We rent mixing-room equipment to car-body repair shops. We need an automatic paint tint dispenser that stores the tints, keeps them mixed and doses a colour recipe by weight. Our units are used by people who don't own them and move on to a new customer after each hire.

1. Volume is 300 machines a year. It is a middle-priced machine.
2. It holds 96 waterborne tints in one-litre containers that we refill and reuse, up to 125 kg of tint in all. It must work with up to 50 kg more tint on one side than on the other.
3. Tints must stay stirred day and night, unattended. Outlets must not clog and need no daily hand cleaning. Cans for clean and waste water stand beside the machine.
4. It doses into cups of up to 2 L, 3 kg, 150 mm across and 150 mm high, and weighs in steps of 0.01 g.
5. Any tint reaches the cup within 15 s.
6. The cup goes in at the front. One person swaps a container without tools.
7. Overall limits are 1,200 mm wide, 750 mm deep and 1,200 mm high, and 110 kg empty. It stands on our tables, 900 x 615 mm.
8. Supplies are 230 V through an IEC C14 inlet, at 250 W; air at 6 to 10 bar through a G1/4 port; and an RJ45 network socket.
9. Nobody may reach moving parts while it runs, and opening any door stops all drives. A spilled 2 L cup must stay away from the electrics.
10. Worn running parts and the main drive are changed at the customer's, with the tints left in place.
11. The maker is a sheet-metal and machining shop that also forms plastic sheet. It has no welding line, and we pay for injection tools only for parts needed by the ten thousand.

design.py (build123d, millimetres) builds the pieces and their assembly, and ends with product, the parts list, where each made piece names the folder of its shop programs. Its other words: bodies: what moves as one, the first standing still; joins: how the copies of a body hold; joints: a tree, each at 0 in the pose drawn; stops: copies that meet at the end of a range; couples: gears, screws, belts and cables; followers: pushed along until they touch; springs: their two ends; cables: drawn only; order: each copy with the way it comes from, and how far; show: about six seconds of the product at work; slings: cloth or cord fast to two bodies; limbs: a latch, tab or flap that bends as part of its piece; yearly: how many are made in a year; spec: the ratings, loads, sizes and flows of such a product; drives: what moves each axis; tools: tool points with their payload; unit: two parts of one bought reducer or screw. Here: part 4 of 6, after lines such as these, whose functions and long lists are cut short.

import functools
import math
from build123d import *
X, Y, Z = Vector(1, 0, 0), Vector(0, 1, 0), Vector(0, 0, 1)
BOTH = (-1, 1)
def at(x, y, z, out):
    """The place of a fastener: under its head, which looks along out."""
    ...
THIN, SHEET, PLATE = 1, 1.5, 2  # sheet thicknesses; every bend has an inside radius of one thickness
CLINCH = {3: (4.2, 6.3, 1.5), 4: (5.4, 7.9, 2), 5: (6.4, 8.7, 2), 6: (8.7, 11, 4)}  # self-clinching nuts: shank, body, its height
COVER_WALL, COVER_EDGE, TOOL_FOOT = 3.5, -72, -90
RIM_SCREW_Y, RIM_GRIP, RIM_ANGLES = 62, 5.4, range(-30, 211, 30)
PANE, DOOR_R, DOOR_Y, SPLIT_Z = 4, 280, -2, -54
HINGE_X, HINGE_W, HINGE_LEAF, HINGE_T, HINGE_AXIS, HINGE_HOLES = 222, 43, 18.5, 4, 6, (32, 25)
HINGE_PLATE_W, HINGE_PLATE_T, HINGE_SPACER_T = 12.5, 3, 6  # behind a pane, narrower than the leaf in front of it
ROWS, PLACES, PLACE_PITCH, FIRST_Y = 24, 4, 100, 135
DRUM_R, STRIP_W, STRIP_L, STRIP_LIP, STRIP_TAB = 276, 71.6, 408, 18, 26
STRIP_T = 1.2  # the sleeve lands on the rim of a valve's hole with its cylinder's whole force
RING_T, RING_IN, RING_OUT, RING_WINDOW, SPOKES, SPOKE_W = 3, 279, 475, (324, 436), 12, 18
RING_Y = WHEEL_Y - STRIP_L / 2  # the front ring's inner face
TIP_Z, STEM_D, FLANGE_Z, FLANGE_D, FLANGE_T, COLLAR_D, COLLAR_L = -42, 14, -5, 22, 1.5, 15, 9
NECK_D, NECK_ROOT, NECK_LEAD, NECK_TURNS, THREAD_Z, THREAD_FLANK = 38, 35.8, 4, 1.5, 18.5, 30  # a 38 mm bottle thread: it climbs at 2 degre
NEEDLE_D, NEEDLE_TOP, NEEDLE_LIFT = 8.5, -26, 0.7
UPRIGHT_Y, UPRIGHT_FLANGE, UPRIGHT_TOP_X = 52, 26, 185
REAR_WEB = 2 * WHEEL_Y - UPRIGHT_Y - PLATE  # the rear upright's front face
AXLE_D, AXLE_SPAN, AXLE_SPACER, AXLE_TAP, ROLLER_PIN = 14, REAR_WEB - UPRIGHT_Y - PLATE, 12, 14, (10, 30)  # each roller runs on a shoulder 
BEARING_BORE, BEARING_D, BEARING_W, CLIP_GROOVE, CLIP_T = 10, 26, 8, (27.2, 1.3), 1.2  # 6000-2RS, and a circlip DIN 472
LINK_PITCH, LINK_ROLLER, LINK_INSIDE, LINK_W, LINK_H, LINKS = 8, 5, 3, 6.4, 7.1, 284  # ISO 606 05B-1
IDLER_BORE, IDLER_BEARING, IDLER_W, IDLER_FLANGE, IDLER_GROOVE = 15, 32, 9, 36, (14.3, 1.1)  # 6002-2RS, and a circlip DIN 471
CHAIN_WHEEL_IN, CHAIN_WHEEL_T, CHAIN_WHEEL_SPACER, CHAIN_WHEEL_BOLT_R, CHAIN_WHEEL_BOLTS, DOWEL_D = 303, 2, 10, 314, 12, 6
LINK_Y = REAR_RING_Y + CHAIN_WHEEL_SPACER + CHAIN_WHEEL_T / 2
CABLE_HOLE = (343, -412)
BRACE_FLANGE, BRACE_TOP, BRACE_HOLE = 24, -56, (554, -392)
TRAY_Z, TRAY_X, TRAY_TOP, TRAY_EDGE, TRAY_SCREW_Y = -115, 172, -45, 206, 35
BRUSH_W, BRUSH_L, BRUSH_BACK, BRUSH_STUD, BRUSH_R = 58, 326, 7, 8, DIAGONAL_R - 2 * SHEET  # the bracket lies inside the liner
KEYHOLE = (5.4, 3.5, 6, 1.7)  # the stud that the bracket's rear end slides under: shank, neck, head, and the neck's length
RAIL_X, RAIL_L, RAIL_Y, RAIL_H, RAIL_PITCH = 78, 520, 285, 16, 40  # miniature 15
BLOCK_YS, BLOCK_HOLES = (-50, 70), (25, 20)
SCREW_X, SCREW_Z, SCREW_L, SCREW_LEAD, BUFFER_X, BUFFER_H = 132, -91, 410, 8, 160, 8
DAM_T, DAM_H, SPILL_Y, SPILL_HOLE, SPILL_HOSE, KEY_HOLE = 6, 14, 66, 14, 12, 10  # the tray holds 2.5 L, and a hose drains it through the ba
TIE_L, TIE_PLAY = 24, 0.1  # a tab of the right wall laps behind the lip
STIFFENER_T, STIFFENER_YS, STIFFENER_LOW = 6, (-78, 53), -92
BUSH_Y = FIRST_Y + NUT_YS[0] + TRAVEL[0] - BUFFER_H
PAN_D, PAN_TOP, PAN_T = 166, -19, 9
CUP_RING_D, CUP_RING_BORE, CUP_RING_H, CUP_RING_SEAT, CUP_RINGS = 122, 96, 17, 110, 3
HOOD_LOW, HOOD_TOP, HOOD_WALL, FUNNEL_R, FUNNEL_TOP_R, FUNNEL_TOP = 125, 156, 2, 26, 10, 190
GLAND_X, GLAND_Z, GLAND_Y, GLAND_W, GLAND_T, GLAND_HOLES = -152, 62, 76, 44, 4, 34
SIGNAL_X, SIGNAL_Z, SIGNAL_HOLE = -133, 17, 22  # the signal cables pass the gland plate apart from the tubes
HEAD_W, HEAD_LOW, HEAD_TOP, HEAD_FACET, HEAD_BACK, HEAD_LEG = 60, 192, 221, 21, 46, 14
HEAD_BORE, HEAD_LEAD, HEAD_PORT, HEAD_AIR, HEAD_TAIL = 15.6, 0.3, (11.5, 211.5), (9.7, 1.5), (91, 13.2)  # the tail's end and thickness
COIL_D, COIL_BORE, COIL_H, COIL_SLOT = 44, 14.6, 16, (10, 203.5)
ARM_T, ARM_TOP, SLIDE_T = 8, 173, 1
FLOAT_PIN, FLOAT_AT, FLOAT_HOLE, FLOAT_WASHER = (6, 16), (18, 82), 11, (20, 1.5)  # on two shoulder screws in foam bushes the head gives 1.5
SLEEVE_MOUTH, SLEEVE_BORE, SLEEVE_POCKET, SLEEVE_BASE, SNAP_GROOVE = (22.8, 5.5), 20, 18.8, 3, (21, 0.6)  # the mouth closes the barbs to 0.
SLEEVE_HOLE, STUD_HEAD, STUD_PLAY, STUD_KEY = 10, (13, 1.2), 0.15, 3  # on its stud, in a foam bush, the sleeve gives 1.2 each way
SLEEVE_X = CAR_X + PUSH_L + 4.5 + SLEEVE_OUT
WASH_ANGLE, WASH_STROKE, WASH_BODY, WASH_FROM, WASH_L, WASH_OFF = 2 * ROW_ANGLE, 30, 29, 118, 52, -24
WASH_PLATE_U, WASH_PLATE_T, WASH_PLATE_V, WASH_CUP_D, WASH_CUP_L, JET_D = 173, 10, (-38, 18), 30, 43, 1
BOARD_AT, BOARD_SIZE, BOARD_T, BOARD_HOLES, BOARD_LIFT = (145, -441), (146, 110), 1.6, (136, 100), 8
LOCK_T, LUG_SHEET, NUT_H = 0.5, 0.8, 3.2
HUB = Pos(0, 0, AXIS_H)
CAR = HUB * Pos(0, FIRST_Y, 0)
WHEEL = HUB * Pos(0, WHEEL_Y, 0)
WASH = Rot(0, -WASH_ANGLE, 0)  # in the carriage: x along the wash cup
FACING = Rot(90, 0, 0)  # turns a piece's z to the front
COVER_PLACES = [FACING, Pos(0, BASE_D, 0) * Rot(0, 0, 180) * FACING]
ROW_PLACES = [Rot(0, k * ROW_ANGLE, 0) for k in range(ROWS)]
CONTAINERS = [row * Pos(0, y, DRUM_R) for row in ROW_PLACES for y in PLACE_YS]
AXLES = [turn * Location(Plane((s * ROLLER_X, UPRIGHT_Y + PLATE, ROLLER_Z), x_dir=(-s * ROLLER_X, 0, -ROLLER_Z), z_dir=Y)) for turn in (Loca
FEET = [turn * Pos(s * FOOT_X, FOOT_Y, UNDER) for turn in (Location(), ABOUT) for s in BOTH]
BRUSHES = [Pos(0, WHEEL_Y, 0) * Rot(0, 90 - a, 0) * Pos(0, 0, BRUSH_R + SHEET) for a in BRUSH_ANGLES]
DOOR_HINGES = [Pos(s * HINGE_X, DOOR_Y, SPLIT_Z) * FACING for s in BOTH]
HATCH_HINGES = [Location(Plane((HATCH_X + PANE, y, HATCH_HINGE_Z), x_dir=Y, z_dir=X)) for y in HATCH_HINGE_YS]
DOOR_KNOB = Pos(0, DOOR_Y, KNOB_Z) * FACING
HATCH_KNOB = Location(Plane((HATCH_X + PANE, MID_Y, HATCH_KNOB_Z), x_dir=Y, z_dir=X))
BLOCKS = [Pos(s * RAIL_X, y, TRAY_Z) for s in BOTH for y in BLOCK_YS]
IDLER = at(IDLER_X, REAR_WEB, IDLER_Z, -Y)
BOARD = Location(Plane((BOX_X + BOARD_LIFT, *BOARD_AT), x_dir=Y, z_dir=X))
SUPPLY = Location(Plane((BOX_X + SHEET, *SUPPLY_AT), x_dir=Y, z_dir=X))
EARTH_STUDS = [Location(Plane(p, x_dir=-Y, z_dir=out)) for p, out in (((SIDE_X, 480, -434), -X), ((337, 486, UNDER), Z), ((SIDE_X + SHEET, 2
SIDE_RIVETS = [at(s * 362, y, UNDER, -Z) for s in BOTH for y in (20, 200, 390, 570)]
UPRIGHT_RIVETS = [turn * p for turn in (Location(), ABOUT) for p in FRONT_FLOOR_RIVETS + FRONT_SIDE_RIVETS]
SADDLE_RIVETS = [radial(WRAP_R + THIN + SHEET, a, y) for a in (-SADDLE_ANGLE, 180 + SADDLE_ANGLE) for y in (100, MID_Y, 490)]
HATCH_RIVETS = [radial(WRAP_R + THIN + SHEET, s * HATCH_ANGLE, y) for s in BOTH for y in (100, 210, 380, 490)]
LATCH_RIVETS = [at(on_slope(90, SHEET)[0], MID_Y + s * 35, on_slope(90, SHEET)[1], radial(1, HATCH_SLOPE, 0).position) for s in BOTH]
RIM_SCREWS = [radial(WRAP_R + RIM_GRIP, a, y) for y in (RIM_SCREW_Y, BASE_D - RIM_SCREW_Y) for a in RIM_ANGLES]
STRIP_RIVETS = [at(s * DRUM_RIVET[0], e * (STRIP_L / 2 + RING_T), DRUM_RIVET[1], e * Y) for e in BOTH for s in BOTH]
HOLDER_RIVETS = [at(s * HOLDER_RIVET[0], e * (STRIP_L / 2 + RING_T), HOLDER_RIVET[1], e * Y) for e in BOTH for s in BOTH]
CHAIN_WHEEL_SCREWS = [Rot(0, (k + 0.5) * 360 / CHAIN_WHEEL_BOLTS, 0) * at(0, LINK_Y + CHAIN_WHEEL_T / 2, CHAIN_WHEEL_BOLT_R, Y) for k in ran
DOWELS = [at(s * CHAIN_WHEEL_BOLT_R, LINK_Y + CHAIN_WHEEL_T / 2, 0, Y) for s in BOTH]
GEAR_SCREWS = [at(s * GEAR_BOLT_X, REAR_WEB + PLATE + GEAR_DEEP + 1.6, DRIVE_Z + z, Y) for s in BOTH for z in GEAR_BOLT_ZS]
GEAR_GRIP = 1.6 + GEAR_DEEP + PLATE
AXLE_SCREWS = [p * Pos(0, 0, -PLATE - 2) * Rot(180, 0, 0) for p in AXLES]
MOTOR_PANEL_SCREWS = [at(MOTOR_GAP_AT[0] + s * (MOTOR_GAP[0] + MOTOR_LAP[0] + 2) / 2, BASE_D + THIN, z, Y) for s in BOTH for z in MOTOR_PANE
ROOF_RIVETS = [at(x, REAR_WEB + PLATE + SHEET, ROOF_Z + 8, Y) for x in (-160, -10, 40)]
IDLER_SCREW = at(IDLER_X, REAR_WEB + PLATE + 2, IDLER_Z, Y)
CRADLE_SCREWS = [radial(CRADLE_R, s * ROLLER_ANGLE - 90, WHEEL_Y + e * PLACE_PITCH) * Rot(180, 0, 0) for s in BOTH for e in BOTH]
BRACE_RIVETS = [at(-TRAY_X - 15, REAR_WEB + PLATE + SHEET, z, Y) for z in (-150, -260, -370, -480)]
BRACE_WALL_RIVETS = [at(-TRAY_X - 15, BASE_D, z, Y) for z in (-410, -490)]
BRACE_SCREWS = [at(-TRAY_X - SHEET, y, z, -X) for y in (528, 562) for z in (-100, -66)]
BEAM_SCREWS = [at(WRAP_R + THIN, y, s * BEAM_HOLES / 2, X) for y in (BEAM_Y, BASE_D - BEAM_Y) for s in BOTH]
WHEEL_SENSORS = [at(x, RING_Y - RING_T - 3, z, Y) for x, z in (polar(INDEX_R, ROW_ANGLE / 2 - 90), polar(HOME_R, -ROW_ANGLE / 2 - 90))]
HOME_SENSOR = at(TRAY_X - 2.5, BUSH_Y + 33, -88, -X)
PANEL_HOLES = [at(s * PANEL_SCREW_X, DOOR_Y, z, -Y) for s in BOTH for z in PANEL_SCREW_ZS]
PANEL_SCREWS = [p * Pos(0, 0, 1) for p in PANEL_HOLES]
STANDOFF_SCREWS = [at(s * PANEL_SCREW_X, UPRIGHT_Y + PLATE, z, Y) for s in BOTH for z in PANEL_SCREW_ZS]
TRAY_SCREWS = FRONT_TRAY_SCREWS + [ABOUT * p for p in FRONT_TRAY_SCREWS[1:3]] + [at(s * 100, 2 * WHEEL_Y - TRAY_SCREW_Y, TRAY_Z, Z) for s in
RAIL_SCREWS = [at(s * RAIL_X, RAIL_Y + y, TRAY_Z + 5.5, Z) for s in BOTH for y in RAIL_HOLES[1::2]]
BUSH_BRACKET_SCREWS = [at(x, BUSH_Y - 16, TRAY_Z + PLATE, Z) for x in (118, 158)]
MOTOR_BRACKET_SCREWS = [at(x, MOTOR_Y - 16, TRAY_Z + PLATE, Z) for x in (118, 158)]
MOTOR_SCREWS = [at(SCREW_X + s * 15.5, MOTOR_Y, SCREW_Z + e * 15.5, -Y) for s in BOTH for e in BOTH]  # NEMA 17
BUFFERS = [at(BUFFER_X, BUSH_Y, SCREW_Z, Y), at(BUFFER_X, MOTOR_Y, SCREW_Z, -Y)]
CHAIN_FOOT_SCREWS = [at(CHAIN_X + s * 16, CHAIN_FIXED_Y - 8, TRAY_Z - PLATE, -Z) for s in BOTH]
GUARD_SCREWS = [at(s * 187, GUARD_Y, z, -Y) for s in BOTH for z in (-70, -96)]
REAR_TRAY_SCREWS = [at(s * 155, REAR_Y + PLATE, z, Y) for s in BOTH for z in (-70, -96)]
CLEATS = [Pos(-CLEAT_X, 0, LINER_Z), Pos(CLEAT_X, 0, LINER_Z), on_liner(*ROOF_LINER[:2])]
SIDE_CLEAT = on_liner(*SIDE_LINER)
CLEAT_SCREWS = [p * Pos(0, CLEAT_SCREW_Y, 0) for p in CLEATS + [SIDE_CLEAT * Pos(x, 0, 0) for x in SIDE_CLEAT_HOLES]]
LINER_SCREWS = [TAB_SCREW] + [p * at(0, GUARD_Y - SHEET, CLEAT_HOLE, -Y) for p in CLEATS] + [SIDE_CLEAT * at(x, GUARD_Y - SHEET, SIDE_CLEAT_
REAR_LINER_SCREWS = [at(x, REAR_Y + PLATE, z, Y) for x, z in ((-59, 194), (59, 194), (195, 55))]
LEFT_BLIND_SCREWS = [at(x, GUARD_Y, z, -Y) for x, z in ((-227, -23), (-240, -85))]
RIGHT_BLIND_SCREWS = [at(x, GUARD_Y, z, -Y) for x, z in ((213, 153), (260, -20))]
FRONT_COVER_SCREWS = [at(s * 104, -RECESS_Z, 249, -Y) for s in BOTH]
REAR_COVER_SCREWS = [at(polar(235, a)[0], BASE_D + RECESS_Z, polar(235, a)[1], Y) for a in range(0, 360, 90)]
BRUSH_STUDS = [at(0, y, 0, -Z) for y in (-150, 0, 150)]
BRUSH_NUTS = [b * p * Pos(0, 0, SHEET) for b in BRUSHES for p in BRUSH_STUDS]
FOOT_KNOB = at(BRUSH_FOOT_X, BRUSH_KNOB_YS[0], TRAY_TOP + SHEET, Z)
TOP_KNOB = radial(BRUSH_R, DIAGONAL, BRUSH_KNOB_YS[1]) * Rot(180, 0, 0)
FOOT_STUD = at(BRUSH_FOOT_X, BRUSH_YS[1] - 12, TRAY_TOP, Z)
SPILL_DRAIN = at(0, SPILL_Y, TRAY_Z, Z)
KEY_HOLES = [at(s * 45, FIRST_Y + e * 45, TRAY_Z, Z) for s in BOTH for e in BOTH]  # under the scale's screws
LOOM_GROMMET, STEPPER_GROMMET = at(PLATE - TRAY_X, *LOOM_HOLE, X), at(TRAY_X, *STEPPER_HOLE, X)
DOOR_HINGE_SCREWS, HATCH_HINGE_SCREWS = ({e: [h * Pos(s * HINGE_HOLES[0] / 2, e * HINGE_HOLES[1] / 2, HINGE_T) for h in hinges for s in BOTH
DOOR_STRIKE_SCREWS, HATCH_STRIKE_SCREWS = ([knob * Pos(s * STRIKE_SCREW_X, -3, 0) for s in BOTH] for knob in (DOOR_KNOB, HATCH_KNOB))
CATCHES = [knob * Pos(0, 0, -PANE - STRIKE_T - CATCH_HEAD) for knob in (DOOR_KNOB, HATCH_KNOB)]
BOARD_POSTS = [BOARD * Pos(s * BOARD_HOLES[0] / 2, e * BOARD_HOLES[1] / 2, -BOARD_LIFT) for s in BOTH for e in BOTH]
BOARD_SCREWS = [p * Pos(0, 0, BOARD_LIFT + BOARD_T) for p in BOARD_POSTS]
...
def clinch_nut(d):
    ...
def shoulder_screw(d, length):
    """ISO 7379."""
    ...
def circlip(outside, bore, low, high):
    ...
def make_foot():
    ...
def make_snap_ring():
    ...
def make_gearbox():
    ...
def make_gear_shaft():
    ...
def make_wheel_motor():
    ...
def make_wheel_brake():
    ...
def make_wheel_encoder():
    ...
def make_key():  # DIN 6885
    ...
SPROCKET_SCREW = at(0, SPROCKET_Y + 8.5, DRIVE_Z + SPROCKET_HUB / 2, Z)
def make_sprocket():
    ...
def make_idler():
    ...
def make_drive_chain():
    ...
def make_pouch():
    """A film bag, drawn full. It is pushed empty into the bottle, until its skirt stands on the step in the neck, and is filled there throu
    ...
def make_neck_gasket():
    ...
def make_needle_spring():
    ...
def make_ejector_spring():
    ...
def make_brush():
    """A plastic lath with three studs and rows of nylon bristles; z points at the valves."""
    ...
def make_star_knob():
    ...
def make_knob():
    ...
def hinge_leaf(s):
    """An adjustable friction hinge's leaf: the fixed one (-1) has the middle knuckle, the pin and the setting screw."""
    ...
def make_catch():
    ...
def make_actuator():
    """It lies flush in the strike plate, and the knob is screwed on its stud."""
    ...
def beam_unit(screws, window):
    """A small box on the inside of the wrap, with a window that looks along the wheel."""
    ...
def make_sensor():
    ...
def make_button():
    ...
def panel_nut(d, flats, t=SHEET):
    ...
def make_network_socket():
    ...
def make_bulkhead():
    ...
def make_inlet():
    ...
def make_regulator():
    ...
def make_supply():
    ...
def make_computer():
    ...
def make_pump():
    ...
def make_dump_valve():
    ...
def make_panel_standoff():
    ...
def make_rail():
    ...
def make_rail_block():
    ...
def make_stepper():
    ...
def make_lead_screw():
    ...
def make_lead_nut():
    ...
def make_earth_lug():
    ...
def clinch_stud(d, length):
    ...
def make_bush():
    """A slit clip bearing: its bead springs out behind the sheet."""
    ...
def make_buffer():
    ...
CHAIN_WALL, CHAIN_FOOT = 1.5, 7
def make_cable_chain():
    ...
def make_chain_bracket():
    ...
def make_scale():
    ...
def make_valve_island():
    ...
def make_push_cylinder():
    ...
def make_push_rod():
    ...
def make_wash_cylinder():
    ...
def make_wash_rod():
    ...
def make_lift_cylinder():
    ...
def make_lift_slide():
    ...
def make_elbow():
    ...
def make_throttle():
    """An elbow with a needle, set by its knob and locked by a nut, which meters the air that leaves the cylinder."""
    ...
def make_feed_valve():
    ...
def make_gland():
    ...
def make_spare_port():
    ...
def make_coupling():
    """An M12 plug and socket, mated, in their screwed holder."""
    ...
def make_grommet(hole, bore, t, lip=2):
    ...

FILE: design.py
def make_snap_grommet(hole, bore):
    """Too small to fold, it has a tapered lip that is pushed through the sheet."""
    return turned([(bore / 2, -PLATE - 2.5), (hole / 2 - 0.5, -PLATE - 2.5), (hole / 2 + 0.8, -PLATE), (hole / 2, -PLATE), (hole / 2, 0), (hole / 2 + 2, 0), (hole / 2 + 2, 2.5), (bore / 2, 2.5)])


def make_keyhole_stud():
    shank, neck, head, long = KEYHOLE
    return turned([(0, -PLATE), (shank / 2, -PLATE), (shank / 2, 0), (neck / 2, 0), (neck / 2, long), (head / 2, long), (head / 2, long + 1), (0, long + 1)])


def make_drain_spigot():
    """Its lip snaps through the hole from below, and the hose is pushed on its stem."""
    hole = SPILL_HOLE / 2
    return turned([(4, -PLATE - 18), (5, -PLATE - 18), (5, -PLATE - 2), (hole + 3, -PLATE - 2), (hole + 3, -PLATE), (hole, -PLATE), (hole, 0), (hole + 1.5, 0), (hole, 1), (4, 1)])


def make_blanking_plug():
    """It is pushed in from below, once the screw above it is tight."""
    hole = KEY_HOLE / 2
    return turned([(0, -PLATE - 1.5), (hole + 1.5, -PLATE - 1.5), (hole + 2, -PLATE), (hole, -PLATE), (hole, 0), (hole + 0.6, 0), (hole - 0.5, 2), (0, 2)])


def make_o_ring():
    with BuildPart() as part:
        Torus(3.25, 0.75)
    return part.part


# ---------------------------------------------------------------- copies of the fasteners
def within(frame, *lists):
    return [frame * p for places in lists for p in places]


def under(places, depth):
    """The places of nuts, so far under the heads."""
    return [p * Pos(0, 0, -depth) * Rot(180, 0, 0) for p in places]


def in_rows(places):
    return [row * p for row in ROW_PLACES for p in places]


HATCH_HINGE_NUTS = under(HATCH_HINGE_SCREWS[-1], HINGE_T + PANE + SHEET)
UPPER_LUGS = SHEET + LOCK_T + LUG_SHEET + NUT_H  # on the first stud the incoming earth lies under a nut of its own, and the other three leads over it
EARTH_LUGS = [stud * Pos(0, 0, SHEET + LOCK_T) * Rot(0, 0, angle) for stud, angle in zip(EARTH_STUDS, (180, 35, 180))]
EARTH_LUGS += [EARTH_STUDS[0] * Pos(0, 0, UPPER_LUGS + k * LUG_SHEET) * Rot(0, 0, 50 * (k - 1)) for k in range(3)]
EARTH_WASHERS = [stud * Pos(0, 0, SHEET) for stud in EARTH_STUDS] + [EARTH_STUDS[0] * Pos(0, 0, UPPER_LUGS + 3 * LUG_SHEET)]
EARTH_NUTS = [stud * Pos(0, 0, UPPER_LUGS - NUT_H) for stud in EARTH_STUDS] + [EARTH_WASHERS[3] * Pos(0, 0, LOCK_T)]
FOOT_NUTS = [p * Pos(0, 0, SHEET + PLATE) for p in FEET]
CHAIN_WHEEL_NUTS = under(CHAIN_WHEEL_SCREWS, CHAIN_WHEEL_T + CHAIN_WHEEL_SPACER + RING_T)
SENSOR_REACH = RING_Y - RING_T - 3 - UPRIGHT_Y
SENSOR_NUTS = [p * Pos(0, 0, PLATE - SENSOR_REACH) for p in WHEEL_SENSORS] + under(WHEEL_SENSORS, SENSOR_REACH) + under([HOME_SENSOR], 2.5)
CATCH_NUTS = under(CATCHES[:1], PLATE) + under(CATCHES[1:], SHEET)
BUFFER_NUTS = under(BUFFERS, PLATE)
HOOD_NUTS = under(HOOD_SCREWS, THIN + HOOD_WALL + 0.55)
CLEAT_NUTS = under(CLEAT_SCREWS, 2 * SHEET)
LINERS = ("Left liner-1", "Roof liner-1", "Side liner-1")
CLINCHED = {  # sheet: thread: the places of its clinch nuts
    "Base tray-1": {4: within(HUB, under(MOTOR_PANEL_SCREWS, THIN + SHEET))},
    "Electrics cover-1": {3: within(HUB, under(SUPPLY_SCREWS, PLATE + SHEET))},
    "Right side-1": {3: within(HUB, under(INLET_SCREWS, 3 + SHEET)), 4: within(HUB, under(SERVICE_SCREWS, 2 * SHEET))},
    "Front upright-1": {4: within(HUB, under(TRAY_SCREWS[:4], 2 * PLATE))},
    "Rear upright-1": {4: within(HUB, under(TRAY_SCREWS[4:], 2 * PLATE)), 6: within(HUB, under(GEAR_SCREWS, GEAR_GRIP))},
    "Hub tray-1": {3: within(HUB, under(RAIL_SCREWS, 5.5 + PLATE)), 4: within(HUB, under(BUSH_BRACKET_SCREWS + MOTOR_BRACKET_SCREWS + GUARD_SCREWS + REAR_TRAY_SCREWS, 2 * PLATE), under(BRACE_SCREWS, SHEET + PLATE)),
                   5: within(HUB, under([FOOT_KNOB], SHEET + PLATE))},
    "Carriage-1": {4: within(CAR, under(WASH_BRACKET_SCREWS, 2 * PLATE))},
    "Wash bracket-1": {3: within(CAR, under(WASH_SCREWS, WASH_BODY + PLATE))},
    "Lift post-1": {4: within(CAR, under(SHIELD_SCREWS, THIN + 2 * PLATE))},
    "Gland plate-1": {4: within(CAR, under(GLAND_SCREWS, GLAND_T + PLATE))},
    **{liner: {4: within(HUB, under([p], PLATE + SHEET))} for liner, p in zip(LINERS, REAR_LINER_SCREWS)},
    "Guard plate-1": {4: within(HUB, under(LINER_SCREWS, SHEET + PLATE), under(FRONT_COVER_SCREWS, COVER_WALL + PLATE), under(DOOR_HINGE_SCREWS[-1], HINGE_T + PANE + HINGE_SPACER_T + PLATE))},
    "Left blind-1": {4: within(HUB, under(LEFT_BLIND_SCREWS, 2 * PLATE))},
    "Right blind-1": {4: within(HUB, under(RIGHT_BLIND_SCREWS, 2 * PLATE))},
    "Rear plate-1": {4: within(HUB, under(REAR_COVER_SCREWS, COVER_WALL + PLATE))},
    "Wrap-1": {4: within(HUB, under(RIM_SCREWS, RIM_GRIP))},
}
CLINCHED["Left liner-1"][5] = within(HUB, under([TOP_KNOB], 2 * SHEET))
CLINCH_NUTS = {f"Clinch nut M{d}": (d, [p for nuts in CLINCHED.values() for p in nuts.get(d, [])]) for d in CLINCH}
GROMMETS = [at(CABLE_HOLE[0], y + PLATE, CABLE_HOLE[1], Y) for y in (UPRIGHT_Y, REAR_WEB)]

# Screws and plain nuts on the gearbox, rollers, carriage and rods, and the sleeve's stud, are set with thread locker.
# None goes near polycarbonate, which it cracks: the screws through the panes have a nylon patch, and take 1 N m at the hinges and 0.3 elsewhere.
SCREWS = {  # name: standard, thread, length, places
    "Button screw M3x6": ("ISO7380", 3, 6, within(HUB, BOARD_SCREWS, COMPUTER_SCREWS, PUMP_SCREWS, DUMP_SCREWS, BEAM_SCREWS, MOTOR_SCREWS) + within(CAR, BLOCK_SCREWS)),
    "Button screw M3x8": ("ISO7380", 3, 8, within(HUB, DOOR_STRIKE_SCREWS, HATCH_STRIKE_SCREWS, INLET_SCREWS, SUPPLY_SCREWS, CHAIN_FOOT_SCREWS, CLEAT_SCREWS) + within(CAR, SCALE_SCREWS, HOOD_SCREWS, CHAIN_END_SCREWS, COUPLING_SCREWS)),
    "Button screw M4x8": ("ISO7380", 4, 8, within(HUB, TRAY_SCREWS, BUSH_BRACKET_SCREWS, MOTOR_BRACKET_SCREWS, GUARD_SCREWS, LEFT_BLIND_SCREWS, RIGHT_BLIND_SCREWS, LINER_SCREWS, SERVICE_SCREWS, MOTOR_PANEL_SCREWS,
                                                  FRONT_COVER_SCREWS, REAR_COVER_SCREWS, RIM_SCREWS, STANDOFF_SCREWS, REGULATOR_SCREWS, CRADLE_SCREWS, BRACE_SCREWS, REAR_TRAY_SCREWS, REAR_LINER_SCREWS)
                          + within(CAR, WASH_BRACKET_SCREWS, SHIELD_SCREWS, GLAND_SCREWS)),
    "Button screw M4x12": ("ISO7380", 4, 12, within(HUB, DOOR_HINGE_SCREWS[1], HATCH_HINGE_SCREWS[1], PANEL_SCREWS)),
    "Button screw M4x16": ("ISO7380", 4, 16, within(HUB, HATCH_HINGE_SCREWS[-1]) + within(CAR, [WASH_ROD_SCREW], ISLAND_SCREWS, PUSH_SCREWS, NUT_BLOCK_SCREWS)),
    "Button screw M4x20": ("ISO7380", 4, 20, within(HUB, DOOR_HINGE_SCREWS[-1])),
    "Button screw M5x16": ("ISO7380", 5, 16, within(CAR, ARM_SCREWS)),
    "Cap screw M3x10": ("ISO4762", 3, 10, within(HUB, RAIL_SCREWS) + within(CAR, NUT_SCREWS)),
    "Cap screw M3x16": ("ISO4762", 3, 16, within(CAR, WASH_CUP_SCREWS)),
    "Cap screw M3x35": ("ISO4762", 3, 35, within(CAR, WASH_SCREWS)),
    "Cap screw M5x22": ("ISO4762", 5, 22, within(HUB, CHAIN_WHEEL_SCREWS)),
    "Cap screw M6x65": ("ISO4762", 6, 65, within(HUB, GEAR_SCREWS)),
    "Cap screw M8x16": ("ISO4762", 8, 16, within(HUB, [IDLER_SCREW])),
}
NUTS = {
    "Nut M3": ("ISO4032 M3", within(HUB, BRUSH_NUTS, CLEAT_NUTS) + within(CAR, HOOD_NUTS)),
    "Nut M4": ("ISO4032 M4", within(HUB, HATCH_HINGE_NUTS, EARTH_NUTS, BUFFER_NUTS) + within(CAR, LIFT_NUTS)),
    "Nut M8": ("ISO4032 M8", within(HUB, FOOT_NUTS)),
    "Lock nut M5": ("ISO7040 M5", within(HUB, CHAIN_WHEEL_NUTS)),
    "Sensor nut": ("ISO4035 M8x1", within(HUB, SENSOR_NUTS)),
    "Catch nut": ("ISO4035 M12x1", within(HUB, CATCH_NUTS)),
}
RIVETS = {  # name: grip, places
    "Wrap rivet": (THIN + SHEET, within(HUB, SADDLE_RIVETS, HATCH_RIVETS)),
    "Sheet rivet": (2 * SHEET, within(HUB, SIDE_RIVETS, LATCH_RIVETS, BOX_FOOT_RIVETS, BOX_LIP_RIVETS, BRACE_WALL_RIVETS)),
    "Frame rivet": (SHEET + PLATE, within(HUB, UPRIGHT_RIVETS, BRACE_RIVETS, ROOF_RIVETS)),
    "Plate rivet": (2 * PLATE, within(CAR, BACK_RIVETS, GLAND_RIVETS, POST_RIVETS)),
    "Tie rivet": (2 * PLATE + TIE_PLAY, within(CAR, LIP_RIVETS)),
    "Stiffener rivet": (STIFFENER_T + PLATE, within(CAR, STIFFENER_RIVETS)),
    "Drum rivet": (RING_T + STRIP_T, within(WHEEL, in_rows(STRIP_RIVETS))),
    "Wheel rivet": (RING_T + THIN, within(WHEEL, in_rows(HOLDER_RIVETS))),
}
PLACED = {name: entry[-1] for table in (SCREWS, NUTS, CLINCH_NUTS, RIVETS) for name, entry in table.items()}
PLACED |= {"Elbow": within(CAR, [HEAD_ELBOW, DRAIN_ELBOW]), "Throttle": within(CAR, PUSH_ELBOWS, WASH_ELBOWS, LIFT_ELBOWS), "Shoulder screw": within(CAR, HEAD_SCREWS),
           "Roller screw": within(HUB, AXLE_SCREWS)}


def fasteners(name):
    shape = screw(*SCREWS[name][:3]) if name in SCREWS else nut(NUTS[name][0]) if name in NUTS else rivet(RIVETS[name][0]) if name in RIVETS else clinch_nut(CLINCH_NUTS[name][0])
    return copies(shape, PLACED[name])


def copies(shape, places):
    return [p * shape for p in places]

SLEEVE = CAR * Location(Plane((SLEEVE_X, 0, 0), x_dir=Z, z_dir=X))
KNOBS = within(HUB, [DOOR_KNOB, HATCH_KNOB])
WASH_CUP = CAR * WASH * Location(Plane((WASH_PLATE_U + WASH_PLATE_T, 0, 0), x_dir=-Z, z_dir=X))
BEARINGS = [HUB * axle * Pos(0, 0, AXLE_SPACER + k * BEARING_W) for axle in AXLES for k in range(2)]
IN_WHEEL = within(WHEEL, CONTAINERS)

if __name__ == "__main__":
    assembly = Compound(children=[
        HUB * make_base_tray(),  # Base tray-1
        HUB * make_left_side(),  # Left side-1
        HUB * make_right_side(),  # Right side-1
        HUB * make_front_upright(),  # Front upright-1
        HUB * make_rear_upright(),  # Rear upright-1
        HUB * make_brace(),  # Brace-1
        HUB * at(-TRAY_X, *BRACE_HOLE, X) * make_grommet(28, 24, SHEET),  # Brace grommet-1
        *copies(make_foot(), within(HUB, FEET)),  # Foot
        HUB * make_service_panel(),  # Service panel-1
        HUB * make_motor_panel(),  # Motor panel-1
        HUB * make_drip_roof(),  # Drip roof-1
        *copies(make_roller_axle(), within(HUB, AXLES[:2])),  # Roller axle
        *copies(make_front_roller(), within(HUB, AXLES[:2])),  # Front roller
        *copies(make_rear_roller(), within(HUB, AXLES[2:])),  # Rear roller
        *copies(ring(15, 10.5, 0, AXLE_SPACER), within(HUB, AXLES)),  # Axle spacer
        *copies(ring(15.1, BEARING_BORE, 0, BEARING_W), BEARINGS),  # Bearing inner ring
        *copies(ring(BEARING_D, 15.2, 0, BEARING_W), BEARINGS),  # Bearing outer ring
        *copies(circlip(CLIP_GROOVE[0], BEARING_D - 4.4, AXLE_SPACER - CLIP_T, AXLE_SPACER), within(HUB, AXLES)),  # Bore circlip
        *copies(ring(20, 10.5, 0, 2), within(HUB, under(AXLES, PLATE))),  # Axle washer
        *copies(shoulder_screw(*ROLLER_PIN), PLACED["Roller screw"]),  # Roller screw
        HUB * make_cradle(),  # Cradle-1
        HUB * make_gearbox(),  # Worm gearbox-1
        HUB * make_gear_shaft(),  # Gearbox shaft-1
        HUB * make_wheel_motor(),  # Wheel motor-1
        HUB * make_wheel_brake(),  # Wheel brake-1
        HUB * make_wheel_encoder(),  # Wheel encoder-1
        *copies(ring(12, 6.4, 0, 1.6), [HUB * p * Pos(0, 0, -1.6) for p in GEAR_SCREWS]),  # Washer
        HUB * make_key(),  # Key-1
        HUB * make_sprocket(),  # Sprocket-1
        HUB * SPROCKET_SCREW * turned([(0, -6), (2, -6), (2, 0), (0, 0)]),  # Set screw-1
        HUB * IDLER * make_idler_stud(),  # Idler stud-1
        HUB * make_idler(),  # Idler sprocket-1
        HUB * IDLER * ring(21, IDLER_BORE, IDLER_SEAT, IDLER_CLIP),  # Idler inner ring-1
        HUB * IDLER * circlip(IDLER_GROOVE[0] + 4.4, IDLER_GROOVE[0], IDLER_CLIP, IDLER_CLIP + 1),  # Shaft circlip-1
        HUB * IDLER_SCREW * ring(24, 8.4, -2, 0),  # Idler washer-1
        HUB * make_drive_chain(),  # Drive chain-1
        *copies(make_sensor(), within(HUB, WHEEL_SENSORS, [HOME_SENSOR])),  # Sensor
        HUB * beam_unit(BEAM_SCREWS[:2], 14),  # Beam sensor-1
        HUB * beam_unit(BEAM_SCREWS[2:], 26),  # Reflector-1
        HUB * SUPPLY * make_supply(),  # Power supply-1
        *copies(clinch_stud(4, 16), within(HUB, EARTH_STUDS)),  # Earth stud
        *copies(ring(8, 4.3, 0, LOCK_T), within(HUB, EARTH_WASHERS)),  # Earth lock washer
        *copies(make_earth_lug(), within(HUB, EARTH_LUGS)),  # Earth lug
        HUB * BOARD * make_control_board(),  # Control board-1
        *copies(ring(4.2, 3, 0, BOARD_LIFT), within(HUB, BOARD_POSTS)),  # Board post
        HUB * make_electrics_cover(),  # Electrics cover-1
        HUB * make_computer(),  # Computer-1
        HUB * make_pump(),  # Wash pump-1
        HUB * make_dump_valve(),  # Dump valve-1
        HUB * make_inlet(),  # Mains inlet-1
        HUB * make_regulator(),  # Filter regulator-1
        HUB * NETWORK * make_network_socket(),  # Network socket-1
        HUB * NETWORK * panel_nut(20, 24),  # Socket nut-1
        *copies(make_button(), within(HUB, BUTTONS)),  # Jog button
        *copies(panel_nut(19, 22), within(HUB, BUTTONS)),  # Button nut
        *copies(make_bulkhead(), within(HUB, WASH_PORTS)),  # Bulkhead union
        *copies(panel_nut(12, 14), within(HUB, WASH_PORTS)),  # Union nut
        *copies(make_grommet(32, 28, PLATE), within(HUB, GROMMETS)),  # Frame grommet
        HUB * LOOM_GROMMET * make_grommet(28, 24, PLATE + SHEET),  # Hub grommet-1
        WHEEL * Pos(0, -STRIP_L / 2, 0) * FACING * make_front_ring(),  # Front ring-1
        WHEEL * Pos(0, STRIP_L / 2 + RING_T, 0) * FACING * make_rear_ring(),  # Rear ring-1
        HUB * Pos(0, LINK_Y + CHAIN_WHEEL_T / 2, 0) * FACING * make_chain_wheel(),  # Chain wheel-1
        *copies(ring(10, 5.3, 0, CHAIN_WHEEL_SPACER), within(HUB, under(CHAIN_WHEEL_SCREWS, CHAIN_WHEEL_T))),  # Wheel spacer
        *copies(ring(DOWEL_D, DOWEL_D - 2.4, -15.5, 0.5), within(HUB, DOWELS)),  # Spring pin
        *copies(make_drum_strip(), within(WHEEL, ROW_PLACES)),  # Drum strip
        *copies(make_holder_strip(), within(WHEEL, ROW_PLACES)),  # Holder strip
        *copies(make_bottle(), IN_WHEEL),  # Bottle
        *copies(make_pouch(), IN_WHEEL),  # Pouch
        *copies(make_neck_gasket(), IN_WHEEL),  # Neck gasket
        *copies(make_valve_body(), IN_WHEEL),  # Valve body
        *copies(make_valve_collar(), [p * Pos(0, 0, FLANGE_Z - COLLAR_L) for p in IN_WHEEL]),  # Valve collar
        *copies(make_valve_needle(), IN_WHEEL),  # Valve needle
        *copies(make_needle_seal(), IN_WHEEL),  # Needle seal
        *copies(make_valve_pole(), IN_WHEEL),  # Valve pole
        *copies(make_needle_spring(), [p * Pos(0, 0, NEEDLE_TOP) for p in IN_WHEEL]),  # Needle spring
        HUB * make_hub_tray(),  # Hub tray-1
        *copies(make_tray_dam(), within(HUB, DAMS)),  # Tray dam
        *copies(make_blanking_plug(), within(HUB, KEY_HOLES)),  # Blanking plug
        HUB * SPILL_DRAIN * make_drain_spigot(),  # Drain spigot-1
        HUB * FOOT_STUD * make_keyhole_stud(),  # Keyhole stud-1
        *copies(make_rail(), [HUB * Pos(s * RAIL_X, RAIL_Y, TRAY_Z) for s in BOTH]),  # Rail
        *copies(make_rail_block(), within(CAR, BLOCKS)),  # Rail block
        HUB * make_bush_bracket(),  # Bush bracket-1
        HUB * make_motor_bracket(),  # Motor bracket-1
        HUB * at(SCREW_X, BUSH_Y, SCREW_Z, Y) * make_bush(),  # Screw bush-1
        *copies(make_buffer(), within(HUB, BUFFERS)),  # Buffer
        HUB * make_stepper(),  # Stepper motor-1
        HUB * make_lead_screw(),  # Lead screw-1
        CAR * make_lead_nut(),  # Lead nut-1
        HUB * make_cable_chain(),  # Cable chain-1
        CAR * make_chain_bracket(),  # Chain bracket-1
        CAR * make_carriage(),  # Carriage-1
        CAR * make_wall_stiffener(),  # Wall stiffener-1
        CAR * make_nut_block(),  # Nut block-1
        CAR * make_back_plate(),  # Back plate-1
        CAR * make_lift_post(),  # Lift post-1
        *copies(clinch_stud(4, 35), within(CAR, LIFT_STUDS)),  # Clinch stud
        *copies(make_snap_grommet(14, 9), [CAR * SCALE_GROMMET, HUB * STEPPER_GROMMET]),  # Scale grommet
        CAR * SIGNAL_GROMMET * make_grommet(SIGNAL_HOLE, 16, PLATE, 4),  # Signal grommet-1
        CAR * make_gland_plate(),  # Gland plate-1
        CAR * make_gland(),  # Gland-1
        *copies(make_spare_port(), within(CAR, SPARE_PORTS)),  # Spare port
        *copies(panel_nut(10, 12, PLATE), within(CAR, SPARE_PORTS)),  # Port nut
        CAR * make_scale(),  # Scale-1
        CAR * make_drip_tray(),  # Drip tray-1
        CAR * make_pan(),  # Pan-1
        *copies(make_cup_ring(), [CAR * Pos(0, 0, PAN_TOP + k * CUP_RING_H) for k in range(CUP_RINGS)]),  # Cup ring
        CAR * make_shield(),  # Shield-1
        CAR * make_hood(),  # Hood-1
        CAR * COUPLING * make_coupling(),  # Coil coupling-1
        CAR * make_valve_island(),  # Valve island-1
        CAR * make_lift_cylinder(),  # Lift cylinder-1
        CAR * make_lift_slide(),  # Lift slide-1
        CAR * make_lift_arm(),  # Lift arm-1
        CAR * make_slide_pad(),  # Slide pad-1
        *copies(ring(FLOAT_HOLE, FLOAT_PIN[0], -HEAD_TAIL[1], 0), within(CAR, FLOAT_SEATS)),  # Float bush
        *copies(ring(FLOAT_WASHER[0], FLOAT_PIN[0] + 0.1, 0, FLOAT_WASHER[1]), [*within(CAR, FLOAT_SEATS), SLEEVE]),  # Thrust washer
        *copies(shoulder_screw(*FLOAT_PIN), PLACED["Shoulder screw"]),  # Shoulder screw
        CAR * make_dosing_head(),  # Dosing head-1
        CAR * Pos(0, 0, HEAD_LOW) * ring(COIL_D - 0.1, COIL_BORE, 0, COIL_H),  # Dosing coil-1
        CAR * Pos(0, 0, PAD_Z) * make_seal_pad(),  # Seal pad-1
        CAR * make_push_cylinder(),  # Push cylinder-1
        CAR * make_push_rod(),  # Push rod-1
        SLEEVE * make_sleeve(),  # Sleeve-1
        SLEEVE * ring(SLEEVE_HOLE, FLOAT_PIN[0], SLEEVE_BACK_Z, SLEEVE_BASE),  # Sleeve bush-1
        SLEEVE * make_sleeve_stud(),  # Sleeve stud-1
        SLEEVE * Pos(0, 0, SLEEVE_BASE) * make_ejector_spring(),  # Ejector spring-1
        SLEEVE * make_ejector(),  # Ejector-1
        SLEEVE * make_snap_ring(),  # Snap ring-1
        CAR * make_wash_bracket(),  # Wash bracket-1
        CAR * WASH * make_wash_cylinder(),  # Wash cylinder-1
        CAR * WASH * make_wash_rod(),  # Wash rod-1
        CAR * WASH * make_wash_plate(),  # Wash plate-1
        WASH_CUP * make_wash_cup(),  # Wash cup-1
        WASH_CUP * Pos(0, 0, 0.6) * make_o_ring(),  # Wash seal-1
        *copies(make_elbow(), PLACED["Elbow"]),  # Elbow
        *copies(make_throttle(), PLACED["Throttle"]),  # Throttle
        CAR * FEED_PORT * make_feed_valve(),  # Feed valve-1
        HUB * make_brush_bracket(),  # Brush bracket-1
        *copies(make_brush(), within(HUB, BRUSHES)),  # Brush
        *copies(make_star_knob(), within(HUB, [FOOT_KNOB, TOP_KNOB])),  # Star knob
        HUB * make_guard_plate(),  # Guard plate-1
        HUB * make_left_blind(),  # Left blind-1
        HUB * make_right_blind(),  # Right blind-1
        HUB * make_left_liner(),  # Left liner-1
        HUB * make_roof_liner(),  # Roof liner-1
        HUB * make_side_liner(),  # Side liner-1
        *copies(make_liner_cleat(), within(HUB, CLEATS)),  # Liner cleat
        HUB * SIDE_CLEAT * make_side_cleat(),  # Side cleat-1
        HUB * make_rear_plate(),  # Rear plate-1
        HUB * make_wrap(),  # Wrap-1
        HUB * COVER_PLACES[0] * make_front_cover(),  # Front cover-1
        HUB * COVER_PLACES[1] * make_rear_cover(),  # Rear cover-1
        HUB * make_hatch_housing(),  # Hatch housing-1
        HUB * make_latch_box(),  # Latch box-1
        HUB * make_hatch_sill(),  # Hatch sill-1
        HUB * make_hatch_door(),  # Hatch door-1
        HUB * make_lower_panel(),  # Lower panel-1
        HUB * make_door(),  # Door-1
        *copies(make_panel_standoff(), [HUB * p * Pos(0, 0, -PANE) for p in PANEL_HOLES]),  # Panel standoff
        *copies(ring(12, 4.3, 0, 1), within(HUB, PANEL_HOLES)),  # Panel washer
        *copies(make_hinge_plate(), within(HUB, behind_leaf(1, DOOR_HINGES + HATCH_HINGES))),  # Hinge plate
        *copies(make_hinge_spacer(), within(HUB, behind_leaf(-1, DOOR_HINGES))),  # Hinge spacer
        *copies(hinge_leaf(-1), within(HUB, DOOR_HINGES, HATCH_HINGES)),  # Fixed leaf
        *copies(hinge_leaf(1), within(HUB, DOOR_HINGES, HATCH_HINGES)),  # Moving leaf
        *copies(make_strike_plate(), KNOBS),  # Strike plate
        *copies(make_actuator(), KNOBS),  # Catch actuator
        *copies(make_knob(), KNOBS),  # Knob
        *copies(make_catch(), within(HUB, CATCHES)),  # Safety catch
        *fasteners("Button screw M3x6"),  # Button screw M3x6
        *fasteners("Button screw M3x8"),  # Button screw M3x8
        *fasteners("Button screw M4x8"),  # Button screw M4x8
        *fasteners("Button screw M4x12"),  # Button screw M4x12
        *fasteners("Button screw M4x16"),  # Button screw M4x16
        *fasteners("Button screw M4x20"),  # Button screw M4x20
        *fasteners("Button screw M5x16"),  # Button screw M5x16
        *fasteners("Cap screw M3x10"),  # Cap screw M3x10
        *fasteners("Cap screw M3x16"),  # Cap screw M3x16
        *fasteners("Cap screw M3x35"),  # Cap screw M3x35
        *fasteners("Cap screw M5x22"),  # Cap screw M5x22
        *fasteners("Cap screw M6x65"),  # Cap screw M6x65
        *fasteners("Cap screw M8x16"),  # Cap screw M8x16
        *fasteners("Nut M3"),  # Nut M3
        *fasteners("Nut M4"),  # Nut M4
        *fasteners("Nut M8"),  # Nut M8
        *fasteners("Lock nut M5"),  # Lock nut M5
        *fasteners("Sensor nut"),  # Sensor nut
        *fasteners("Catch nut"),  # Catch nut
        *fasteners("Wrap rivet"),  # Wrap rivet
        *fasteners("Sheet rivet"),  # Sheet rivet
        *fasteners("Frame rivet"),  # Frame rivet
        *fasteners("Plate rivet"),  # Plate rivet
        *fasteners("Tie rivet"),  # Tie rivet
        *fasteners("Stiffener rivet"),  # Stiffener rivet
        *fasteners("Drum rivet"),  # Drum rivet
        *fasteners("Wheel rivet"),  # Wheel rivet
        *fasteners("Clinch nut M3"),  # Clinch nut M3
        *fasteners("Clinch nut M4"),  # Clinch nut M4
        *fasteners("Clinch nut M5"),  # Clinch nut M5
        *fasteners("Clinch nut M6"),  # Clinch nut M6
    ])

# ---------------------------------------------------------------- the product
COPY_AT = {tuple(round(v, 1) + 0 for v in p.position): f"{name}-{k}" for name, places in PLACED.items() for k, p in enumerate(places, 1)}


def named(frame, *lists):
    """The copies of the fasteners at these places."""
    return [COPY_AT[tuple(round(v, 1) + 0 for v in p.position)] for p in within(frame, *lists)]


def numbered(name, *numbers):
    return [f"{name}-{k}" for k in (range(1, numbers[0] + 1) if len(numbers) == 1 else numbers)]


def xyz(place):
    return [round(v, 4) for v in (place.position if isinstance(place, Location) else place)]


def way(place):
    return xyz(Plane(place).z_dir)


def put(names, come, travel=30):
    return {"put": [names] if isinstance(names, str) else names, "from": xyz(come), "travel": travel}


def first(name):
    return {"put": [name]}


def group(name, steps, come=None, travel=30, path=None):
    return [{"group": name, "steps": steps}, {"put": ["@" + name], "path": path} if path else put("@" + name, come, travel)]


def fasten(frame, *lists, travel=16):
    """One step for each direction that these fasteners come from."""
    steps = {}
    for name, place in zip(named(frame, *lists), within(frame, *lists)):
        steps.setdefault(tuple(way(place)), []).append(name)
    return [put(names, come, travel) for come, names in steps.items()]


def with_nuts(sheet):
    """The steps that press a sheet's clinch nuts in."""
    return [first(sheet), *fasten(O, *CLINCHED[sheet].values(), travel=3)]


def thread(place, d, pitch, start, end, male=False):
    """A thread along a fastener's axis, between two depths under its head."""
    return {"male": male, "d": d, "pitch": pitch, "from": xyz(place * Pos(0, 0, -start)), "to": xyz(place * Pos(0, 0, -end))}


def tapped(places, d, start, end):
    return [thread(p, d, {3: 0.5, 4: 0.7, 5: 0.8, 6: 1}[d], start, end) for p in places]


def made(material, finish, *names, **more):
    return {name: {"folder": name.lower().replace(" ", "_"), "material": material, "finish": finish, **more} for name in names}


def bought(what, material, finish, grams, threads=None, **more):
    return {"bought": what, "material": material, "finish": finish, "grams": grams, **({"threads": threads} if threads else {}), **more}


GALVANISED, ALU_SHEET, ALU_BAR, GREY, BLACK = "galvanised steel DX51D", "aluminium 5052-H32", "aluminium 6061-T6", "#8b9498 paint", "#141415 paint"
GEARMOTOR = "worm gearbox motor 50:1, brushless 24 V 80 W 2000 rpm with driver, spring brake and encoder, 12.4 N m, keyed shaft 14"
LEAD_SCREW = "lead screw stepper motor 17 x 48, Tr8 x 8, 410 long"
GUIDE = "profile rail and carriage miniature 15, standard, 520 long, 4.61 kN"
PUSH = "compact air cylinder 20 x 45, inside thread M5, with two magnetic switches"
WASHER = "compact air cylinder 16 x 30, non-rotating rod, with two magnetic switches"
LIFTER = "guided air cylinder 16 x 60, ball bushes, with two magnetic switches"
HINGE = "adjustable torque hinge 43 x 37, 2 N m, for M4"  # each is set to half of that: a pair holds the open door, and leaves 6 N on its catch
IDLER_UNIT = "idler sprocket 05B-1, 21 teeth, with sealed ball bearing 6002, bore 15"
CHAIN = "cable chain 50 x 18 inside, bend radius 43, with end brackets"

PIECES = {
    **made(GALVANISED, "#b4b5b2 paint", "Base tray", "Left side", "Right side", "Service panel", "Motor panel"),
    **made(GALVANISED, "zinc steel", "Front upright", "Rear upright", "Drum strip", "Hub tray", "Bush bracket", "Motor bracket", "Wash bracket", "Brace", "Lift post"),
    **made("structural steel S355", "zinc steel", "Front ring", "Rear ring", "Chain wheel"),
    **made("steel DC01", GREY, "Guard plate", "Carriage", "Back plate"),
    **made("steel DC01", BLACK, "Left blind", "Right blind", "Strike plate", "Hinge plate"),
    **made(ALU_SHEET, GREY, "Left liner", "Roof liner", "Side liner", "Liner cleat", "Side cleat"),
    **made(ALU_SHEET, "#4a5560 paint", "Rear plate", "Gland plate"),
    **made(ALU_SHEET, BLACK, "Hatch housing", "Latch box", "Hinge spacer"),
    **made(ALU_SHEET, "aluminium", "Wrap", "Holder strip", "Electrics cover", "Brush bracket", "Lift arm", "Cradle", "Wall stiffener", "Drip roof"),
    **made("stainless steel 304", "stainless steel", "Shield", "Sleeve", "Valve collar"),
    **made("stainless steel 304", "stainless steel", "Sleeve stud", threads=[thread(O, 5, 0.8, 1.6, 7, True)]),
    **made("stainless steel 430", "stainless steel", "Valve needle", "Valve pole"),
    **made("stainless spring steel 301", "stainless steel", "Needle spring", "Ejector spring"),
    **made("ABS", "#323235 plastic", "Front cover", "Rear cover"),
    **made("ABS", "#111112 plastic", "Hood", "Drip tray"),
    **made("PC", "clear", "Door", "Hatch door"),
    **made("PC", "#0b0b0c plastic", "Lower panel", "Hatch sill"),
    **made("acetal (POM)", "#1c1c1d plastic", "Cup ring", "Wash cup", "Ejector", "Valve body"),
    **made(ALU_BAR, "aluminium", "Pan", "Dosing head", "Nut block", "Wash plate"),
    **made("steel C45", "zinc steel", "Front roller", "Rear roller"),
    **made("free-cutting steel 11SMnPb30", "zinc steel", "Roller axle", "Idler stud"),
    **made("rubber EPDM", "black rubber", "Seal pad", "Tray dam"),
    **made("rubber FKM", "black rubber", "Needle seal"),
    **made("PTFE", "white plastic", "Slide pad"),
    **made("FR4", "green", "Control board"),
    **made("HDPE", "#e9e9e4 plastic", "Bottle"),
    "Neck gasket": bought("flat gasket EPDM 38 x 31 x 2, 60 Shore A", "rubber EPDM", "black rubber", 0.9),
    "Pouch": bought("barrier film pouch 1 L with welded, flanged spout", "PE film", "#c9ccd0 plastic", 7, flexible=True),
    "Foot": bought("rubber foot with stud 40 x 40, M8 x 14, 70 kg", "rubber", "black rubber", 70, [thread(O, 8, 1.25, 0, -14, True)]),
    "Bearing inner ring": {"bought": "BEARING 6000"},
    "Bearing outer ring": {"bought": "BEARING 6000"},
    "Bore circlip": bought("bore circlip DIN 472 26 x 1.2, groove 27.2 x 1.3", "spring steel", "blackened steel", 1.6, flexible=True),
    "Shaft circlip": bought("shaft circlip DIN 471 15 x 1, groove 14.3 x 1.1", "spring steel", "blackened steel", 0.7, flexible=True),
    "Idler sprocket": bought(IDLER_UNIT, "steel C45", "blackened steel", 62),
    "Idler inner ring": bought(IDLER_UNIT, "bearing steel", "ground steel", 12),
    "Idler washer": bought("large washer ISO7093 M8, 24 x 2", "mild steel", "zinc steel", 6.2),
    "Spring pin": bought("slotted spring pin ISO 8752 6 x 16, heavy duty", "spring steel", "blackened steel", 2.2),
    "Axle spacer": bought("steel spacer sleeve 15 x 10.5 x 12", "steel", "zinc steel", 8),
    "Wheel spacer": bought(f"aluminium round spacer M5 x {CHAIN_WHEEL_SPACER}, plain, outside 10", "aluminium", "aluminium", 1.5),
    "Snap ring": bought("flat wire snap ring for a 20 bore, 1.6 x 0.5, groove 21 x 0.6", "spring steel", "blackened steel", 0.4, flexible=True),
    "Worm gearbox": bought(GEARMOTOR, "aluminium", "#7f8a94 paint", 950),
    "Gearbox shaft": bought(GEARMOTOR, "steel", "ground steel", 200),
    "Wheel motor": bought(GEARMOTOR, "steel", "black paint", 900),
    "Wheel brake": bought(GEARMOTOR, "steel", "zinc steel", 300),
    "Wheel encoder": bought(GEARMOTOR, "plastic", "black plastic", 40),
    "Axle washer": {"bought": "ISO7089 M10"},
    "Roller screw": bought("socket shoulder screw ISO 7379, M8, shoulder 10 across and 30 long", "alloy steel 12.9", "blackened steel", 33, [thread(O, 8, 1.25, ROLLER_PIN[1] + 3.1, ROLLER_PIN[1] + 13, True)]),
    "Washer": {"bought": "ISO7089 M6"},
    "Panel washer": bought("large washer ISO7093 M4, 12 x 1", "mild steel", "blackened steel", 0.8),
    "Keyhole stud": bought("self-clinching keyhole stud for sheet 1.5, neck 3.5, head 6", "stainless steel", "stainless steel", 0.7),
    "Blanking plug": bought("rubber blanking plug for a 10 hole", "rubber", "black rubber", 0.6, flexible=True),
    "Drain spigot": bought("snap-in rubber drain spigot for a 14 hole and a hose of 10 bore", "rubber", "black rubber", 2, flexible=True),
    "Key": bought("parallel key DIN 6885 B 5 x 5 x 12", "steel", "ground steel", 3),
    "Sprocket": bought("sprocket 05B-1, 20 teeth, bore 14, keyway 5", "steel C45", "blackened steel", 86, tapped([SPROCKET_SCREW], 4, -1, 5.7)),
    "Set screw": {"bought": "ISO4026 M4x6"},
    "Drive chain": bought(f"roller chain 05B-1, simplex, {LINKS} pitches, with connecting link", "steel", "grey steel", 405, flexible=True),  # 4.4 kN; the rated torque pulls 470 N
    "Sensor": bought("optical proximity sensor M8 x 1, 24 V PNP, fixed focus 2 to 6 mm, with plug", "stainless steel", "stainless steel", 12, [thread(O, 8, 1, 0, 30, True)]),
    "Beam sensor": bought("retro-reflective laser light barrier, 24 V PNP, range 2 m, with plug", "plastic", "black plastic", 12, tapped(BEAM_SCREWS[:2], 3, THIN + 0.3, 9)),
    "Reflector": bought("prism reflector 16 x 32 in its housing", "plastic", "#c0281e plastic", 6, tapped(BEAM_SCREWS[2:], 3, THIN + 0.3, 9)),
    "Power supply": bought("enclosed power supply 100-240 V to 24 V 350 W, 14.6 A, without fan, 220 x 62 x 31", "aluminium", "aluminium", 680),
    "Earth stud": {"bought": "STUD M4x16"},
    "Earth lock washer": bought("serrated lock washer DIN 6798 A 4.3", "spring steel", "zinc steel", 0.2),
    "Earth lug": bought("ring terminal M4 for 1.5 mm2, crimped", "copper", "nickel", 0.8),
    "Board post": {"bought": "STANDOFF M3x8"},
    "Computer": bought("embedded computer 24 V 6 W, with a network port and two RS-232 ports", "aluminium", "black paint", 300, tapped(COMPUTER_SCREWS, 3, SHEET, SHEET + 6)),
    "Wash pump": bought("diaphragm pump with two heads, 24 V 6 W, 0.3 L/min in and 0.9 L/min out", "plastic", "black plastic", 150, tapped(PUMP_SCREWS, 3, SHEET, SHEET + 6)),

    "Dump valve": bought("pneumatic solenoid valve 3/2, G1/8, 24 V DC 2.5 W, closed at rest", "aluminium", "aluminium", 130, tapped(DUMP_SCREWS, 3, SHEET, SHEET + 6)),
    "Mains inlet": bought("IEC appliance inlet with switch and fuse, C14, 4 A, screwed", "plastic", "black plastic", 30),
    "Filter regulator": bought("air filter regulator G1/4, 10 bar", "aluminium", "#2a2f36 plastic", 220, tapped(REGULATOR_SCREWS, 4, SHEET, 10)),
    "Network socket": bought("RJ45 panel coupler M20", "plastic", "black plastic", 15, [thread(O, 20, 1.5, 0, 24, True)]),
    "Socket nut": bought("panel nut M20 x 1.5", "plastic", "black plastic", 2, [thread(O, 20, 1.5, SHEET, SHEET + 3)]),
    "Jog button": bought("panel push button 19 mm, momentary, raised, 24 V 2 A", "plastic", "black plastic", 16, [thread(O, 19, 1, 0, 18, True)]),
    "Button nut": bought("panel nut M19 x 1", "brass", "nickel", 3, [thread(O, 19, 1, SHEET, SHEET + 3)]),
    "Bulkhead union": bought("push-in bulkhead union M12 x 1, 4 mm tube", "brass", "nickel", 14, [thread(O, 12, 1, 0, 14, True)]),
    "Union nut": bought("panel nut M12 x 1", "brass", "nickel", 1.4, [thread(O, 12, 1, SHEET, SHEET + 3)]),
    "Frame grommet": bought("rubber grommet for a 32 hole, bore 28", "rubber", "black rubber", 4, flexible=True),
    "Hub grommet": bought("rubber grommet for a 28 hole in sheet 3.5, bore 24", "rubber", "black rubber", 3, flexible=True),
    "Brace grommet": bought("rubber grommet for a 28 hole in sheet 1.5, bore 24", "rubber", "black rubber", 3, flexible=True),
    "Gland": bought("flanged cable entry 44 x 44, for six cables and tubes, with strain relief", "nylon", "black plastic", 14),
    "Spare port": bought("push-in bulkhead union M10 x 1, 4 mm tube, plugged", "brass", "nickel", 8, [thread(O, 10, 1, 0, 9, True)]),
    "Port nut": bought("panel nut M10 x 1", "brass", "nickel", 1, [thread(O, 10, 1, PLATE, PLATE + 3)]),
    "Rail": bought(GUIDE, "bearing steel", "ground steel", 550),
    "Rail block": bought(GUIDE, "bearing steel", "ground steel", 59, tapped([Pos(s * BLOCK_HOLES[0] / 2, e * BLOCK_HOLES[1] / 2, RAIL_H) for s in BOTH for e in BOTH], 3, 0, 5)),
    "Screw bush": bought("polymer clip bearing 8 x 10, for sheet 2 thick", "plastic", "#3b3b3b plastic", 0.3, flexible=True),
    "Buffer": bought("rubber buffer 10 x 8, M4 stud", "rubber", "black rubber", 2, [thread(O, 4, 0.7, 0, 6, True)]),
    "Stepper motor": bought(LEAD_SCREW, "steel", "black paint", 364, tapped(MOTOR_SCREWS, 3, PLATE, PLATE + 4.5)),
    "Lead screw": bought(LEAD_SCREW, "stainless steel 304", "rolled steel", 135),
    "Lead nut": bought(LEAD_SCREW, "brass", "brass", 14),
    "Cable chain": bought(CHAIN, "nylon", "black plastic", 80, tapped(CHAIN_FOOT_SCREWS, 3, PLATE, PLATE + CHAIN_FOOT), flexible=True),
    "Chain bracket": bought(CHAIN, "nylon", "black plastic", 6, tapped(CHAIN_END_SCREWS, 3, PLATE, PLATE + CHAIN_FOOT)),
    "Scale": bought("weighing module 4200 g x 0.01 g, 24 V 2 W, serial, with overload stops", "aluminium", "#5a5f63 paint", 1500, tapped(SCALE_SCREWS, 3, PLATE, PLATE + 8)),
    "Coil coupling": bought("circular connector M12, 4 poles, plug and socket in a holder", "plastic", "#2fae8a plastic", 30, tapped([at(0, s * 8, 0, -Z) for s in BOTH], 3, 0, 8)),
    "Valve island": bought("pneumatic valve island, three 5/2 valves and a 3/2 dosing valve with a 0.3 bar regulator and relief, 24 V DC 1 W each, with a pressure switch and six sensor inputs", "aluminium", "#6b6250 paint", 280,
                           tapped(ISLAND_SCREWS, 4, STIFFENER_T + PLATE, STIFFENER_T + PLATE + 9)),
    "Lift cylinder": bought(LIFTER, "aluminium", "aluminium", 360, tapped(LIFT_ELBOWS, 5, 0, 4.5)),
    "Lift slide": bought(LIFTER, "steel", "ground steel", 290, tapped(ARM_SCREWS, 5, ARM_T, ARM_T + 8)),
    "Shoulder screw": bought("socket shoulder screw ISO 7379, M5, shoulder 6 across and 16 long", "alloy steel 12.9", "blackened steel", 7.3, [thread(O, 5, 0.8, FLOAT_PIN[1] + 2.4, FLOAT_PIN[1] + 9.5, True)]),
    "Thrust washer": bought("thrust washer 6 x 20 x 1.5, steel with a PTFE face", "steel", "grey steel", 3.2),
    "Float bush": bought("bush of cellular polyurethane 11 x 6 x 13", "foam", "#c8b45a plastic", 0.3),
    "Sleeve bush": bought("washer of cellular polyurethane 10 x 6 x 1.5", "foam", "#c8b45a plastic", 0.1),
    "Dosing coil": bought("encapsulated solenoid coil in a steel yoke, 24 V 24 W to pull in and 6 W to hold, 44 x 16, bore 14.6", "copper", "black plastic", 143),
    "Push cylinder": bought(PUSH, "aluminium", "aluminium", 150, tapped(PUSH_SCREWS, 4, STIFFENER_T + PLATE, STIFFENER_T + PLATE + 9) + tapped(PUSH_ELBOWS, 5, 0, 4.5)),
    "Push rod": bought(PUSH, "stainless steel", "stainless steel", 45, tapped([at(SLEEVE_X, 0, 0, X)], 5, 0, 8)),
    "Wash cylinder": bought(WASHER, "aluminium", "aluminium", 75, tapped(within(WASH.inverse(), WASH_ELBOWS), 5, 0, 4.5)),
    "Wash rod": bought(WASHER, "stainless steel", "stainless steel", 20, tapped([at(WASH_PLATE_U, 0, WASH_OFF, X)], 4, 0, 8)),
    "Wash seal": {"bought": "ORING 5x1.5"},
    "Elbow": bought("miniature push-in swivel fitting, right-angled, M5 male, for 4 mm tube", "plastic", "#d8d8d2 plastic", 4, [thread(O, 5, 0.8, 0, 4, True)]),
    "Throttle": bought("one-way flow control elbow, meter-out, M5 male, for 4 mm tube", "brass", "nickel", 8, [thread(O, 5, 0.8, 0, 4, True)]),
    "Feed valve": bought("push-in swivel elbow with check valve, M5 male, for 4 mm tube", "plastic", "#d9b81c plastic", 9, [thread(O, 5, 0.8, 0, 4, True)]),
    "Brush": bought(f"lath brush {BRUSH_W} x {BRUSH_L} with three M3 studs, nylon bristles 34 long", "nylon", "#3d3f42 plastic", 176, [thread(p, 3, 0.5, 0, -BRUSH_STUD, True) for p in BRUSH_STUDS]),
    "Star knob": bought("star knob 20, M5 x 6 stud", "plastic", "black plastic", 6, [thread(O, 5, 0.8, 0, 6, True)]),
    "Clinch stud": {"bought": "STUD M4x35"},
    "Signal grommet": bought("rubber grommet for a 22 hole, bore 16", "rubber", "black rubber", 3, flexible=True),
    "Scale grommet": bought("snap-in rubber grommet for a 14 hole, bore 9", "rubber", "black rubber", 1, flexible=True),
    "Panel standoff": bought("hexagon standoff M4 x 50, female both ends", "steel", "zinc steel", 18, tapped([O, at(0, 0, DOOR_Y + PANE - UPRIGHT_Y, -Z)], 4, 0, 10)),
    "Fixed leaf": bought(HINGE, "acetal", "black plastic", 9),
    "Moving leaf": bought(HINGE, "acetal", "black plastic", 6),
    "Knob": bought("mushroom knob 34, with an M5 brass bush", "plastic", "#2b2b2d plastic", 12, [thread(O, 5, 0.8, 0, -10)]),
    "Safety catch": bought("magnetic catch M12 x 1, 15 N, with two coded safety contacts 24 V 0.2 A", "plastic", "#b5482f plastic", 14, [thread(O, 12, 1, 0, 24, True)]),
    "Catch actuator": bought("coded magnet actuator for the safety catch, 14 x 3, with M5 stud", "stainless steel", "stainless steel", 5, [thread(O, 5, 0.8, 0, -8, True)]),
    **{name: {"bought": f"{standard} M{d}x{length}"} for name, (standard, d, length, _) in SCREWS.items()},
    **{name: {"bought": standard} for name, (standard, _) in NUTS.items()},
    **{name: {"bought": f"CLINCH M{d}"} for name, (d, _) in CLINCH_NUTS.items()},
    **{name: bought(f"blind rivet 4 x {8 if grip <= 5 else 12}, dome", "mild steel", "zinc steel", 1.2, set=True) for name, (grip, _) in RIVETS.items()},
}

COUNT = ROWS * PLACES
CONTAINER_PIECES = ("Valve body", "Valve collar", "Valve needle", "Needle seal", "Valve pole", "Needle spring", "Neck gasket", "Pouch", "Bottle")


def container(k):
    """The steps that build one container on the bench: the valve by itself, then the bottle with its pouch, which is filled before the valve goes on."""
    out = Plane(IN_WHEEL[k - 1]).z_dir
    return {"group": f"container {k}", "steps": [
        first(f"Valve body-{k}"), put(f"Valve collar-{k}", -out, 46), *group(f"needle {k}", [first(f"Valve needle-{k}"), put(f"Needle seal-{k}", -out, 3)], out, 70),
        put(f"Needle spring-{k}", out, 56), put(f"Valve pole-{k}", out, 55), put(f"Neck gasket-{k}", out, 16),
        {"group": f"bottle {k}", "steps": [first(f"Bottle-{k}"), put(f"Pouch-{k}", -out, 200)]},
        {"put": [f"@bottle {k}"], "path": [xyz(out * 3 * NECK_LEAD), xyz(out * 16)], "lead": NECK_LEAD, "at": xyz(IN_WHEEL[k - 1])}]}


def load(row):
    numbers = range(row * PLACES + 1, (row + 1) * PLACES + 1)
    return [step for k in numbers for step in (container(k), put(f"@container {k}", way(IN_WHEEL[k - 1]), 250))]
